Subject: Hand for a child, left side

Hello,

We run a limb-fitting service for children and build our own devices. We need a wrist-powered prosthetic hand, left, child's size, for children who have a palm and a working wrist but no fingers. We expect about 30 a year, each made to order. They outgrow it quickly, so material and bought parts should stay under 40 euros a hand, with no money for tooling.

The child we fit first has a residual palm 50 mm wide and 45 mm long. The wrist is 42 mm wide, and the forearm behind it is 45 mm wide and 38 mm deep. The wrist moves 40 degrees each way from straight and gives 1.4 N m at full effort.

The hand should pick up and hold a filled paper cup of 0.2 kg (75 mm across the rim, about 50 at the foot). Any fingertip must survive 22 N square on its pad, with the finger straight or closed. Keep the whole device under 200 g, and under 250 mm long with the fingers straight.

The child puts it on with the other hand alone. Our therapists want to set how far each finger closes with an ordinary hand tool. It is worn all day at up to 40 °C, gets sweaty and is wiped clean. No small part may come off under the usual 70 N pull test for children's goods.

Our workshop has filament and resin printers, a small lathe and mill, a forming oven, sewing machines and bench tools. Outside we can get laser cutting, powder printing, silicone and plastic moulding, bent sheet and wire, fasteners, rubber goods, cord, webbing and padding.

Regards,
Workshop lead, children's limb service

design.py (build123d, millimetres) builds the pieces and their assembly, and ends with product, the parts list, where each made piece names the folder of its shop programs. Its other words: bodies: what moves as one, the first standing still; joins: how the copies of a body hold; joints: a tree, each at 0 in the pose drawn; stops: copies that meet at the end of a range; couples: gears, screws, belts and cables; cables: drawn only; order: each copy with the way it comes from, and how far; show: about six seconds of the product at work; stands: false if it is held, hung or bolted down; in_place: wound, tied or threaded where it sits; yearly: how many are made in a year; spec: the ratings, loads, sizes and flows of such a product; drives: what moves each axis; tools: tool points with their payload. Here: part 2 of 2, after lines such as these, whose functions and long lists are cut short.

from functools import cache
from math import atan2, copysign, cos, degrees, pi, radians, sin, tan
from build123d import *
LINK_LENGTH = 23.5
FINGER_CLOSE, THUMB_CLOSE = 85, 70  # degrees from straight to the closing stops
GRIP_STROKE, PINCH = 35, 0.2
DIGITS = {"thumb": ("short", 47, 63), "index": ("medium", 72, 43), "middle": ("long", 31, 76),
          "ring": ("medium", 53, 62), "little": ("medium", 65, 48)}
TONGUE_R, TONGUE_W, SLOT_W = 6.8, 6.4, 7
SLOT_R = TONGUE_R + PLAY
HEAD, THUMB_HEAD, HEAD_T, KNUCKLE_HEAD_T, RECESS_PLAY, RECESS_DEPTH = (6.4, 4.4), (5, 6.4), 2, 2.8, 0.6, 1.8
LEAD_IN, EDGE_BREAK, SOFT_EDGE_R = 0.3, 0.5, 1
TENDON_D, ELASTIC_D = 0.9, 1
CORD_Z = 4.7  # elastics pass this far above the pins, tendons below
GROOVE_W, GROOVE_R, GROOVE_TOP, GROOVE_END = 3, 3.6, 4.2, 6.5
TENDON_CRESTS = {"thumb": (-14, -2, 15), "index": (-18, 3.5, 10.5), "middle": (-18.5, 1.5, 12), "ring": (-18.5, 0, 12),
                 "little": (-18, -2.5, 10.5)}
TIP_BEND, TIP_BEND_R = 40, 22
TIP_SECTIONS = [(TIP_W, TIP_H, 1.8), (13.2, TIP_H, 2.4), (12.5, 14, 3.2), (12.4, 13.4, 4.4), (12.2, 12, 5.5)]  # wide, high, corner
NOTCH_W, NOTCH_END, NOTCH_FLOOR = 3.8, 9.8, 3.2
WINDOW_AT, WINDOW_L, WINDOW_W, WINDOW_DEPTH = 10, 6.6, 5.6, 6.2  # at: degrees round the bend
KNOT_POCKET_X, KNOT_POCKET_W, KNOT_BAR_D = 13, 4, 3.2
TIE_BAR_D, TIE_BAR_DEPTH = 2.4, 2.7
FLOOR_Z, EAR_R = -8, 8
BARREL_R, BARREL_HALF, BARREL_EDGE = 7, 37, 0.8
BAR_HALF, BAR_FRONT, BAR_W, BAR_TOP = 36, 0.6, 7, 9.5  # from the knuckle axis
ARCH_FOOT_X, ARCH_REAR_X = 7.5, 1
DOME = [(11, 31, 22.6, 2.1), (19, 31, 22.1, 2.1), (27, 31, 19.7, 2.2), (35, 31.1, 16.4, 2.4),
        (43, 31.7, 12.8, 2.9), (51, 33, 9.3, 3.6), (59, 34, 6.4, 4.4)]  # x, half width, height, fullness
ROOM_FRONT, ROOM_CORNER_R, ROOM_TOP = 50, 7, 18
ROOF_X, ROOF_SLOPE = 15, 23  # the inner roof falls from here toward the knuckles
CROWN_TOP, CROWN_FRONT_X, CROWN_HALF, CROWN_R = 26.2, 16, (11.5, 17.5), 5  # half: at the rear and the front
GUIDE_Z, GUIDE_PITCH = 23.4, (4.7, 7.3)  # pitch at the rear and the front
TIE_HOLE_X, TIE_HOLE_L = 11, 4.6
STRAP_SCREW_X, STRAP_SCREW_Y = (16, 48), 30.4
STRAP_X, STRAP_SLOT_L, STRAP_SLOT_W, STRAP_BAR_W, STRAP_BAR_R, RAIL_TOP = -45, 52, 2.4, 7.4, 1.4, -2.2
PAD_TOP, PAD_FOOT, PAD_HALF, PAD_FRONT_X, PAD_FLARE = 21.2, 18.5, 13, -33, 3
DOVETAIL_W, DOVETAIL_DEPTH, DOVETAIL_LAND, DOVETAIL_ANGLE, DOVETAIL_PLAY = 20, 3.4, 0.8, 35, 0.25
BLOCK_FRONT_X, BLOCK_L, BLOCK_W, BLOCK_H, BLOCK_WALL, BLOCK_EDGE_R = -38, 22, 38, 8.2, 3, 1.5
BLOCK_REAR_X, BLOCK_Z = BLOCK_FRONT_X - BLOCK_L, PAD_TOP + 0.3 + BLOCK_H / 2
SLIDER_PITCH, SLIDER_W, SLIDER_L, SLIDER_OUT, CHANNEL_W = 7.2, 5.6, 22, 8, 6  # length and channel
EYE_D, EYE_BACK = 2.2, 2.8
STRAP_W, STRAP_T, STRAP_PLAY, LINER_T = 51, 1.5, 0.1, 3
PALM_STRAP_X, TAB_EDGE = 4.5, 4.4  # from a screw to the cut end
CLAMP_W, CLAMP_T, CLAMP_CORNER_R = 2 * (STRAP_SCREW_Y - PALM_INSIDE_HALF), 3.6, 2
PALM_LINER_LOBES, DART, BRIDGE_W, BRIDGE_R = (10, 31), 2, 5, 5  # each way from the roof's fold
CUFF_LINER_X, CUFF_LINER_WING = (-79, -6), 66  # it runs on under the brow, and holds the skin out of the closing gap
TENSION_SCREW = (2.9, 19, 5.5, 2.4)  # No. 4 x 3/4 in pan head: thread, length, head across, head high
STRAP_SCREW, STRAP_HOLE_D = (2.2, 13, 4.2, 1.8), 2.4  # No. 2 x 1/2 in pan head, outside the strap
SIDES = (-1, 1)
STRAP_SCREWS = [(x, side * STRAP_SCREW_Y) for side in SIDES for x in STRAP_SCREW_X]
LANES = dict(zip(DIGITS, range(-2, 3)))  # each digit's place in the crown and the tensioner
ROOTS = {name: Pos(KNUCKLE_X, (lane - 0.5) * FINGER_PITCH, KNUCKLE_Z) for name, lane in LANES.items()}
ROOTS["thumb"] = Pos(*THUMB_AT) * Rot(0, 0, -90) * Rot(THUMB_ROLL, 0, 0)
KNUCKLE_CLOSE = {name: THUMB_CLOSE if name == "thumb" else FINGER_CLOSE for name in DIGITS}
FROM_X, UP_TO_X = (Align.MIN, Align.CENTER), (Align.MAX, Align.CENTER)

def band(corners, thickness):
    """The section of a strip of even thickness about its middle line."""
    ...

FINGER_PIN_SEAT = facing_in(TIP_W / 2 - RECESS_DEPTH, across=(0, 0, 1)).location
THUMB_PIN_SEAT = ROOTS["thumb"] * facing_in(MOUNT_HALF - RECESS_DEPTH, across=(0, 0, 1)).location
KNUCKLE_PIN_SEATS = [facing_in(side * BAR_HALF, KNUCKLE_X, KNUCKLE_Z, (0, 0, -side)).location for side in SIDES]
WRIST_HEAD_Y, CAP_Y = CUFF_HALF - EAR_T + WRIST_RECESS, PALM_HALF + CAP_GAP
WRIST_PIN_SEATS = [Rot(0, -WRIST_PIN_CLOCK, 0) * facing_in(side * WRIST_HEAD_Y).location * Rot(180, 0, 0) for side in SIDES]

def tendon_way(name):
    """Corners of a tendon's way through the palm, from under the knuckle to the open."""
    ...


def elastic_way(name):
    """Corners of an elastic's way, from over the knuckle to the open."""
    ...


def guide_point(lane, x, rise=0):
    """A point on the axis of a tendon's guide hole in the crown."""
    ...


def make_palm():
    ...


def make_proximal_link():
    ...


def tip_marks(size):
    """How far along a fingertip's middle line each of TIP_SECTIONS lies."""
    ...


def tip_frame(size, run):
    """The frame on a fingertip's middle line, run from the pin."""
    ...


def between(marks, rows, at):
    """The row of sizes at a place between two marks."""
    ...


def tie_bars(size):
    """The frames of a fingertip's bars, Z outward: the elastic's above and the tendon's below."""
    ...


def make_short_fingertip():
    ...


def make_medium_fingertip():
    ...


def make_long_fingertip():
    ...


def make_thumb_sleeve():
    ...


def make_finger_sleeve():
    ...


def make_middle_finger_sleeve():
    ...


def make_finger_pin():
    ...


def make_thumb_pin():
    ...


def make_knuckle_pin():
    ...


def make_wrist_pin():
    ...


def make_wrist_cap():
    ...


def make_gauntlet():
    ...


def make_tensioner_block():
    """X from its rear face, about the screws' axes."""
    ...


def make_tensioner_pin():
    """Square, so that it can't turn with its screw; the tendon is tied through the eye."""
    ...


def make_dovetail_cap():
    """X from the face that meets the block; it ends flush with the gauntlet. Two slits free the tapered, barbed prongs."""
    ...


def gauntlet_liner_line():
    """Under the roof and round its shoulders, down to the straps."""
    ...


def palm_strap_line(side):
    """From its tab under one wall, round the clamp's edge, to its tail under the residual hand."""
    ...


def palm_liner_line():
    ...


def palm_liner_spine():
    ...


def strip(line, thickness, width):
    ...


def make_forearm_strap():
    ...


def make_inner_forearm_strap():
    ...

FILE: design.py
def palm_strap(side):
    with BuildPart() as strap:
        add(strip(palm_strap_line(side), STRAP_T, STRAP_W))
        with Locations([(x - PALM_STRAP_X, side * STRAP_SCREW_Y, FLOOR_Z) for x in STRAP_SCREW_X]):
            Hole(STRAP_HOLE_D / 2)
    return strap.part


def make_palm_strap():
    return palm_strap(-1)


def make_inner_palm_strap():
    return palm_strap(1)


def make_strap_clamp():
    """Presses the whole width of a palm strap on the palm's rim; the strap leaves over a round edge."""
    with BuildPart() as clamp:
        with BuildSketch(Plane.YZ) as section:
            Rectangle(CLAMP_W, CLAMP_T, align=(Align.CENTER, Align.MIN))
            fillet(section.vertices().group_by(Axis.Y)[-1], STRAP_T)
            chamfer(section.vertices().group_by(Axis.Y)[0], LEAD_IN)
        extrude(amount=STRAP_W)
        with BuildSketch():
            RectangleRounded(STRAP_W, CLAMP_W, CLAMP_CORNER_R, align=FROM_X)
        extrude(amount=CLAMP_T, mode=Mode.INTERSECT)
        with Locations([(x - PALM_STRAP_X, 0, CLAMP_T) for x in STRAP_SCREW_X]):
            Hole(STRAP_HOLE_D / 2)
    return clamp.part


def make_palm_liner():
    """Two darts let the foam follow the fold of the roof."""
    rear, front = PALM_LINER_LOBES
    with BuildPart() as liner:
        with BuildSketch(Plane.XZ):
            add(band(palm_liner_spine(), LINER_T))
        extrude(amount=BRIDGE_W / 2, both=True)
        add(Pos(-rear, 0, 0) * strip(palm_liner_line(), LINER_T, rear - DART))
        add(Rot(0, ROOF_SLOPE, 0) * Pos(DART, 0, 0) * strip(palm_liner_line(), LINER_T, front - DART))
    return liner.part


def make_gauntlet_liner():
    return strip(gauntlet_liner_line(), LINER_T, CUFF_LINER_X[1] - CUFF_LINER_X[0])


# ---------------------------------------------------------------- screws

def cross_recess(top, across):
    with BuildSketch(Plane.XY.offset(top)) as cross:
        Rectangle(across, across / 4)
        Rectangle(across / 4, across)
    return cross.sketch


def tapping_screw(d, length, head_d, head_h):
    with BuildPart() as screw:
        with BuildSketch(Plane.XZ) as half:
            Polygon((0, -length), (0.1 * d, -length), (d / 2, 0.8 * d - length), (d / 2, 0), (head_d / 2, 0),
                    (head_d / 2, head_h), (0, head_h), align=None)
            fillet(half.vertices().group_by(Axis.Y)[-1].sort_by(Axis.X)[-1], head_h / 2)
        revolve(axis=Axis.Z)
        extrude(cross_recess(head_h, d), amount=-0.6 * head_h, mode=Mode.SUBTRACT)
    return screw.part


def make_tensioner_screw():
    return tapping_screw(*TENSION_SCREW)


def make_strap_screw():
    return tapping_screw(*STRAP_SCREW)


# ---------------------------------------------------------------- places

HAND = Pos(0, 0, BAR_HALF + KNUCKLE_HEAD_T) * Rot(0, 0, -90) * Rot(-90, 0, 0)  # thumb up, knuckles toward -Y, wrist straight
LINKS = {name: HAND * ROOTS[name] * Rot(0, knuckle, 0) for name, (_, knuckle, _) in DIGITS.items()}
TIPS = {name: LINKS[name] * Pos(LINK_LENGTH, 0, 0) * Rot(0, curl, 0) for name, (_, _, curl) in DIGITS.items()}
SLIDERS = {name: HAND * Pos(BLOCK_FRONT_X + SLIDER_OUT - SLIDER_L, lane * SLIDER_PITCH, BLOCK_Z) for name, lane in LANES.items()}
FINGER_PINS = {name: TIPS[name] * FINGER_PIN_SEAT for name in DIGITS}
THUMB_PIN = HAND * THUMB_PIN_SEAT
KNUCKLE_PINS = [HAND * seat for seat in KNUCKLE_PIN_SEATS]
WRIST_PINS = [HAND * seat for seat in WRIST_PIN_SEATS]
WRIST_CAPS = [place * Pos(0, 0, CAP_Y - WRIST_HEAD_Y) for place in WRIST_PINS]
TENSION_SCREWS = [HAND * Pos(BLOCK_REAR_X, lane * SLIDER_PITCH, BLOCK_Z) * Rot(0, -90, 0) for lane in LANES.values()]
CLAMP_Z = FLOOR_Z - STRAP_T - CLAMP_T
CLAMPS = [HAND * Pos(PALM_STRAP_X, side * STRAP_SCREW_Y, CLAMP_Z) for side in SIDES]
PALM_SCREWS = [HAND * Pos(x, y, CLAMP_Z) * Rot(180, 0, 0) for x, y in STRAP_SCREWS]

if __name__ == "__main__":
    link, medium_tip, finger_sleeve = make_proximal_link(), make_medium_fingertip(), make_finger_sleeve()
    finger_pin, knuckle_pin, wrist_pin, wrist_cap = make_finger_pin(), make_knuckle_pin(), make_wrist_pin(), make_wrist_cap()
    tensioner_pin, tensioner_screw = make_tensioner_pin(), make_tensioner_screw()
    strap_clamp, strap_screw = make_strap_clamp(), make_strap_screw()
    assembly = Compound(children=[
        HAND * make_gauntlet(),  # Gauntlet-1
        HAND * make_palm(),  # Palm-1
        *[place * wrist_pin for place in WRIST_PINS],  # Wrist pin
        *[place * wrist_cap for place in WRIST_CAPS],  # Wrist cap
        *[place * link for place in LINKS.values()],  # Proximal link
        *[TIPS[name] * medium_tip for name in ("index", "ring", "little")],  # Medium fingertip
        TIPS["middle"] * make_long_fingertip(),  # Long fingertip-1
        TIPS["thumb"] * make_short_fingertip(),  # Short fingertip-1
        *[place * finger_pin for place in FINGER_PINS.values()],  # Finger pin
        *[place * knuckle_pin for place in KNUCKLE_PINS],  # Knuckle pin
        THUMB_PIN * make_thumb_pin(),  # Thumb pin-1
        TIPS["thumb"] * make_thumb_sleeve(),  # Thumb sleeve-1
        *[TIPS[name] * finger_sleeve for name in ("index", "ring", "little")],  # Finger sleeve
        TIPS["middle"] * make_middle_finger_sleeve(),  # Middle finger sleeve-1
        HAND * Pos(BLOCK_REAR_X, 0, BLOCK_Z) * make_tensioner_block(),  # Tensioner block-1
        *[SLIDERS[name] * tensioner_pin for name in ("thumb", "index", "ring", "little")],  # Tensioner pin
        SLIDERS["middle"] * tensioner_pin,  # White tensioner pin-1
        *[place * tensioner_screw for place in TENSION_SCREWS],  # Tensioner screw
        HAND * Pos(BLOCK_REAR_X, 0, PAD_TOP - DOVETAIL_DEPTH) * make_dovetail_cap(),  # Dovetail cap-1
        HAND * Pos(STRAP_X - STRAP_W / 2, 0, 0) * make_forearm_strap(),  # Forearm strap-1
        HAND * Pos(STRAP_X - STRAP_W / 2, 0, 0) * make_inner_forearm_strap(),  # Inner forearm strap-1
        HAND * Pos(PALM_STRAP_X, 0, 0) * make_palm_strap(),  # Palm strap-1
        HAND * Pos(PALM_STRAP_X, 0, 0) * make_inner_palm_strap(),  # Inner palm strap-1
        *[place * strap_clamp for place in CLAMPS],  # Strap clamp
        *[place * strap_screw for place in PALM_SCREWS],  # Strap screw
        HAND * Pos(ROOF_X, 0, ROOM_TOP) * make_palm_liner(),  # Palm liner-1
        HAND * Pos(CUFF_LINER_X[0], 0, 0) * make_gauntlet_liner(),  # Gauntlet liner-1
    ])

BLUE, ORANGE = "#1238d2 plastic", "#f0662c rubber"
PRINTED = ["Gauntlet", "Palm", "Wrist pin", "Wrist cap", "Proximal link", "Short fingertip", "Medium fingertip",
           "Long fingertip", "Finger pin", "Knuckle pin", "Thumb pin", "Tensioner block", "Tensioner pin", "Dovetail cap"]


def made(name, material, finish):
    return {"folder": name.lower().replace(" ", "_"), "material": material, "finish": finish}


TIP_COPY = dict(zip(DIGITS, ("Short fingertip-1", "Medium fingertip-1", "Long fingertip-1", "Medium fingertip-2", "Medium fingertip-3")))
SLEEVE_COPY = dict(zip(DIGITS, ("Thumb sleeve-1", "Finger sleeve-1", "Middle finger sleeve-1", "Finger sleeve-2", "Finger sleeve-3")))
SLIDER_COPY = dict(zip(DIGITS, ("Tensioner pin-1", "Tensioner pin-2", "White tensioner pin-1", "Tensioner pin-3", "Tensioner pin-4")))
NUMBER = {name: k + 1 for k, name in enumerate(DIGITS)}


def spot(place, *point):
    return [round(v, 3) for v in (place * Pos(*point)).position]


def way(place, *direction):
    return [round(v, 6) for v in (place * Pos(*direction)).position - place.position]


def hinge(name, on, moves, place, low, high, **more):
    return {"name": name, "type": "hinge", "on": on, "moves": moves, "at": spot(place, 0, 0, 0),
            "axis": way(place, 0, 1, 0), "range": [low, high], **more}


def put(copy, place, direction, travel):
    return {"put": [copy], "from": way(place, *direction), "travel": travel}


def grasping_load(name):
    """22 N square on a digit's pad."""
    size = DIGITS[name][0]
    end = TIPS[name] * tip_frame(size, tip_marks(size)[-1])
    return {"on": TIP_COPY[name], "newtons": 22, "way": way(end, 0, 0, 1), "at": spot(end, 0, 0, -TIP_SECTIONS[-1][1] / 2)}


def dome_height(x, y):
    half, height, fullness = between([row[0] for row in DOME], [row[1:] for row in DOME], x)
    return height * (1 - abs(y / half) ** fullness) ** (1 / fullness)


def over_the_palm(name, aside, rise):
    """A cord's way from the crown to the hole behind its knuckle: straight, or lying on the dome."""
    start = guide_point(LANES[name], CROWN_FRONT_X + 1, 2 * rise) + (0, aside, 0)
    hole = Vector(spot(ROOTS[name], *(Vector(TENDON_CRESTS[name]) + (0, aside, rise - TENDON_D / 2))))
    free = [start + (hole - start) * share for share in (0.25, 0.5, 0.75)]
    free = [(p.X, p.Y, max(p.Z, dome_height(p.X, p.Y) + 0.7 + rise)) for p in free]
    return [["palm", spot(HAND, *p)] for p in (start, *free, hole)]


def round_the_foot(name, corners, aside=0):
    """A cord's points on the rounded roof at the foot of its way."""
    end, foot, crest = (Vector(corner) + (0, aside, 0) for corner in corners[:3])
    up, on = (crest - foot).normalized(), (end - foot).normalized()
    return [["palm", spot(HAND * ROOTS[name], *(foot + up * a + on * b))] for a, b in ((2.8, 0.5), (1.1, 1.1))]


def round_bar(body, bar, d, aside, angles):
    """Points of a cord round a tie bar; 0 degrees is the side that the cord comes from, 90 the outside."""
    r = d / 2 + 0.7
    return [[body, spot(bar, -r * cos(radians(a)), aside, r * sin(radians(a)))] for a in angles]


def knot(body, place, radius, length):
    """Two turns of a cord's end round its standing part, drawn toward the origin along -X."""
    return [[body, spot(place, length * (1 - k / 8), radius * sin(k * pi / 2), -radius * cos(k * pi / 2))] for k in range(9)]


def tendon(name):
    """From its knot at the tensioner pin, through the crown and under both pins to the fingertip's lower bar."""
    link, tip = f"{name} link", f"{name} tip"
    bar = TIPS[name] * tie_bars(DIGITS[name][0])[1]
    eye, face = SLIDER_L - EYE_BACK, SLIDER_W / 2 + TENDON_D / 2
    loop = [(SLIDER_L - 0.3, -face), (eye + 0.9, -face), (eye + 0.4, 0), (eye + 0.9, face), (SLIDER_L - 0.3, face)]
    lead = SLIDERS[name] * Pos(SLIDER_L + 1.8, 0, 0) * Rot(0, 0, -5 * LANES[name])
    return {"d": TENDON_D, "finish": "#e2c896 fabric", "through": [
        *knot("gauntlet", lead, TENDON_D, 2 * TENDON_D),
        *[["gauntlet", spot(SLIDERS[name], x, 0, z)] for x, z in loop],
        *[["gauntlet", spot(lead, x, 0, 0)] for x in (0.3, 3)],
        *[["palm", spot(HAND, *guide_point(LANES[name], x, -0.2))] for x in (ARCH_REAR_X, TIE_HOLE_X)],
        *over_the_palm(name, 0, 0),
        *round_the_foot(name, tendon_way(name)),
        *[[link, spot(LINKS[name], x, 0, -CORD_Z)] for x in (GROOVE_END + 1, LINK_LENGTH / 2, LINK_LENGTH - GROOVE_END - 1)],
        *[[tip, spot(TIPS[name], x, 0, -CORD_Z)] for x in (6.5, 9.5)],
        *round_bar(tip, bar, KNOT_BAR_D, 0, (90, 180, 270)), *round_bar(tip, bar, KNOT_BAR_D, TENDON_D, (0, 90, 180, 270))]}


def elastic(name):
    """Doubled: its bight is hitched round the fingertip's bar, and both ends are knotted to the crown."""
    link, tip = f"{name} link", f"{name} tip"
    size, knuckle, _ = DIGITS[name]
    bar = tie_bars(size)[0]
    over = CROWN_TOP - GUIDE_Z + ELASTIC_D / 2
    round_crown = [(CROWN_FRONT_X, 0.6), (TIE_HOLE_X + 1.8, 0.7), (TIE_HOLE_X + 1.8, over - 0.2), (CROWN_FRONT_X - 1, over + 0.1)]
    tied = HAND * Pos(guide_point(LANES[name], CROWN_FRONT_X + 0.8, over - 0.5))
    strands = []
    for y in (-ELASTIC_D / 2, ELASTIC_D / 2):
        strands.append([
            *[["palm", spot(HAND, *guide_point(LANES[name], x, rise) + (0, y, 0))] for x, rise in round_crown],
            *over_the_palm(name, y, 1.4),
            round_the_foot(name, elastic_way(name), y)[0],
            ["palm", spot(HAND * ROOTS[name], -SLOT_R, y, CORD_Z)],
            [link, spot(LINKS[name] * Rot(0, -0.7 * knuckle, 0), 0, y, CORD_Z + 0.6)],
            *[[link, spot(LINKS[name], x, y, CORD_Z)] for x in (1, LINK_LENGTH / 2, LINK_LENGTH, LINK_LENGTH + 4)],
            [tip, spot(TIPS[name], NOTCH_END - 0.5, y, CORD_Z + 0.1)],
            [tip, spot(TIPS[name], bar.position.X - WINDOW_L / 2, y, CORD_Z)],
            *round_bar(tip, TIPS[name] * bar, TIE_BAR_D, 2 * y, (90, 180, 260))])
    return {"d": ELASTIC_D, "finish": "#3a2a1c fabric",
            "through": [*knot("palm", tied, 1.4 * ELASTIC_D, 2 * ELASTIC_D), *strands[0], *reversed(strands[1])]}


bodies = {"gauntlet": ["Gauntlet-1"],
          "palm": ["Palm-1", "Knuckle pin-1", "Knuckle pin-2", "Thumb pin-1", "Palm strap-1", "Inner palm strap-1", "Palm liner-1",
                   "Strap clamp-1", "Strap clamp-2", *[f"Strap screw-{k + 1}" for k in range(len(STRAP_SCREWS))]]}
# Unstrung, the wrist hinge is free to 54 degrees of flexion. Strung, it stops where thumb and index finger meet and their
# tendons are taut. The tendons' stretch gives some degrees more, and slacker ones move the pinch on toward 54
joints = [hinge("wrist", "gauntlet", "palm", HAND, -GRIP_STROKE, PINCH, holds_by="hand")]
joins = [["Dovetail cap-1", "Gauntlet-1", "snap"],
         ["Forearm strap-1", "Gauntlet-1", "glue"], ["Inner forearm strap-1", "Gauntlet-1", "glue"],
         ["Palm liner-1", "Palm-1", "glue"], ["Gauntlet liner-1", "Gauntlet-1", "glue"]]  # the liners by their own adhesive
# Pins and caps snap in, and are then secured, so that a child cannot pick them off
pinned = [("Knuckle pin-1", "Palm-1"), ("Knuckle pin-2", "Palm-1"), ("Thumb pin-1", "Palm-1"),
          ("Wrist cap-1", "Wrist pin-1"), ("Wrist cap-2", "Wrist pin-2"),
          *[(f"Finger pin-{NUMBER[name]}", TIP_COPY[name]) for name in DIGITS]]
joins += [[*pair, how] for pair in pinned for how in ("glue", "snap")]
joins += [[pin, "Gauntlet-1", "glue"] for pin in ("Wrist pin-1", "Wrist pin-2")]
stops = [{"joint": "wrist", "at": -GRIP_STROKE, "between": ["Palm-1", "Gauntlet-1"]},
         {"joint": "wrist", "at": PINCH, "between": [SLEEVE_COPY["thumb"], SLEEVE_COPY["index"]]}]
couples, digit_steps, tensioner_steps, sleeve_steps = [], [], [], []
for name, (size, knuckle, curl) in DIGITS.items():
    link_copy, pin_copy, tip_copy = f"Proximal link-{NUMBER[name]}", f"Finger pin-{NUMBER[name]}", TIP_COPY[name]
    bodies[f"{name} link"] = [link_copy]
    bodies[f"{name} tip"] = [tip_copy, pin_copy, SLEEVE_COPY[name]]
    # A sleeve grips by its own stretch, about a fifth at the mouth, and gel glue under its hem keeps a child from pulling it off
    joins += [[SLEEVE_COPY[name], tip_copy, how] for how in ("glue", "press")]
    pair = [hinge(f"{name} knuckle", "palm", f"{name} link", LINKS[name], -knuckle, KNUCKLE_CLOSE[name] - knuckle),
            hinge(f"{name} curl", f"{name} link", f"{name} tip", TIPS[name], -curl, FINGER_CLOSE - curl)]
    joints += pair
    for joint, meeting, angle in zip(pair, ([link_copy, "Palm-1"], [tip_copy, link_copy]), (knuckle, curl)):
        stops += [{"joint": joint["name"], "at": end, "between": meeting} for end in joint["range"]]
        # A tendon only pulls, and fixes only the sum of its two joints; what is grasped decides their shares
        couples.append({"follows": joint["name"], "drive": "wrist", "ratio": angle / GRIP_STROKE, "cable": True})
    digit_steps += [{"group": name, "steps": [{"put": [link_copy]}, put(tip_copy, TIPS[name], (1, 0, 0), 20),
                                              put(pin_copy, FINGER_PINS[name], (0, 0, -1), 18)]},
                    put(f"@{name}", LINKS[name], (1, 0, 0), 20)]
    tensioner_steps += [put(SLIDER_COPY[name], HAND, (1, 0, 0), 20),
                        put(f"Tensioner screw-{NUMBER[name]}", HAND, (-1, 0, 0), 24)]
    sleeve_steps.append(put(SLEEVE_COPY[name], TIPS[name] * Rot(0, TIP_BEND, 0), (1, 0, 0), 32))

product = {
    "name": "Wrist-powered 3D-printed prosthetic hand, left, child's size",
    "yearly": 30,  # an estimate: each is made to order
    "pieces": {
        **{name: made(name, "PLA", BLUE) for name in PRINTED},
        "White tensioner pin": made("Tensioner pin", "PLA", "white plastic"),
        "Strap clamp": made("Strap clamp", "PLA", "black plastic"),
        **{name: made(name, "fabric", "black fabric")
           for name in ("Forearm strap", "Inner forearm strap", "Palm strap", "Inner palm strap")},
        **{name: made(name, "foam", "black foam") for name in ("Palm liner", "Gauntlet liner")},
        **{name: {"bought": f"studded rubber finger cot, 12 mm bore, {kind}", "material": "rubber NR", "finish": ORANGE, "grams": 1.1}
           for name, kind in (("Thumb sleeve", "cut to 28 mm"), ("Finger sleeve", "cut to 26 mm"), ("Middle finger sleeve", "with its rim"))},
        "Tensioner screw": {"bought": "TAPPING 2.9x19", "finish": "blackened steel"},
        "Strap screw": {"bought": "TAPPING 2.2x13"},
    },
    "bodies": bodies,
    "joins": joins,
    "joints": joints,
    "stops": stops,
    "couples": couples,
    "drives": [],  # body-powered: it has no motor
    # No electrics: the wearer's wrist is the only supply. Five braided tendons (356 N) close the digits.
    "cables": [*map(tendon, DIGITS), *map(elastic, DIGITS)],
    "order": [
        {"put": ["Gauntlet-1"]},
        put("Palm-1", HAND, (1, 0, 0), 30),
        *[put(f"Wrist pin-{k + 1}", place, (0, 0, -1), 16) for k, place in enumerate(WRIST_PINS)],
        *[put(f"Wrist cap-{k + 1}", place, (0, 0, 1), 10) for k, place in enumerate(WRIST_PINS)],
        put("Palm liner-1", HAND, (0, 0, -1), 30),
        put("Gauntlet liner-1", HAND, (0, 0, -1), 30),
        *[put(copy, HAND, (0, 0, -1), 30) for copy in ("Inner palm strap-1", "Palm strap-1", "Strap clamp-1", "Strap clamp-2")],
        *[put(f"Strap screw-{k + 1}", place, (0, 0, 1), 20) for k, place in enumerate(PALM_SCREWS)],
        *digit_steps[:2],
        put("Thumb pin-1", THUMB_PIN, (0, 0, -1), 20),
        *digit_steps[2:6],
        put("Knuckle pin-1", KNUCKLE_PINS[0], (0, 0, -1), 40),
        *digit_steps[6:],
        put("Knuckle pin-2", KNUCKLE_PINS[1], (0, 0, -1), 40),
        {"group": "tensioner", "steps": [{"put": ["Tensioner block-1"]}, *tensioner_steps]},
        put("@tensioner", HAND, (-1, 0, 0), 55),
        put("Dovetail cap-1", HAND, (-1, 0, 0), 25),
        # Here the elastics and then the tendons are threaded, knotted and set; cords have no step of their own
        *[{"put": [copy], "in_place": "threaded"} for copy in ("Inner forearm strap-1", "Forearm strap-1")],
        *sleeve_steps,
    ],
    "show": [{"move": {"wrist": -GRIP_STROKE}, "seconds": 1.5}, {"move": {"wrist": 0}, "seconds": 1.5},
             {"move": {"wrist": -GRIP_STROKE}, "seconds": 1.5}, {"move": {"wrist": 0}, "seconds": 1.5}],
    "stands": False,
    # The thumb closes across the fingers, so a paper cup is taken by its narrow end, some 35 degrees askew, between thumb, index
    # finger and the knuckle barrel or the palm strap. An estimate: with 1.4 N m at the wrist, 13 N in a tendon and frictions of
    # 0.15 (cord), 0.8 (rubber) and 0.3 to 0.4 (palm), this grasp holds 2.7 N. A 75 mm cylinder square to the fingers is too thick.
    "tools": [{"on": "Palm-1", "at": spot(HAND * ROOTS["index"], 0, -SLOT_W, -BARREL_R), "payload_kg": 0.2}],
    "spec": {
        "grams": 160,
        "loads": [{"on": "Tensioner block-1", "newtons": 60, "way": way(HAND, 1, 0, 0)},  # all tendons, at 1.4 N m
                  {"on": "Strap clamp-2", "newtons": 24, "way": way(HAND, 0, 0, -1)},  # half of the residual hand's push
                  {"on": "Wrist cap-1", "newtons": 70, "way": way(WRIST_PINS[0], 0, 0, 1)},  # the pull test of children's goods
                  *map(grasping_load, ("thumb", "index", "middle"))],
        "work": [{"drive": "wrist", "by": "hand", "out": "index knuckle", "travel": DIGITS["index"][1], "newtons": 50}],
    },
}
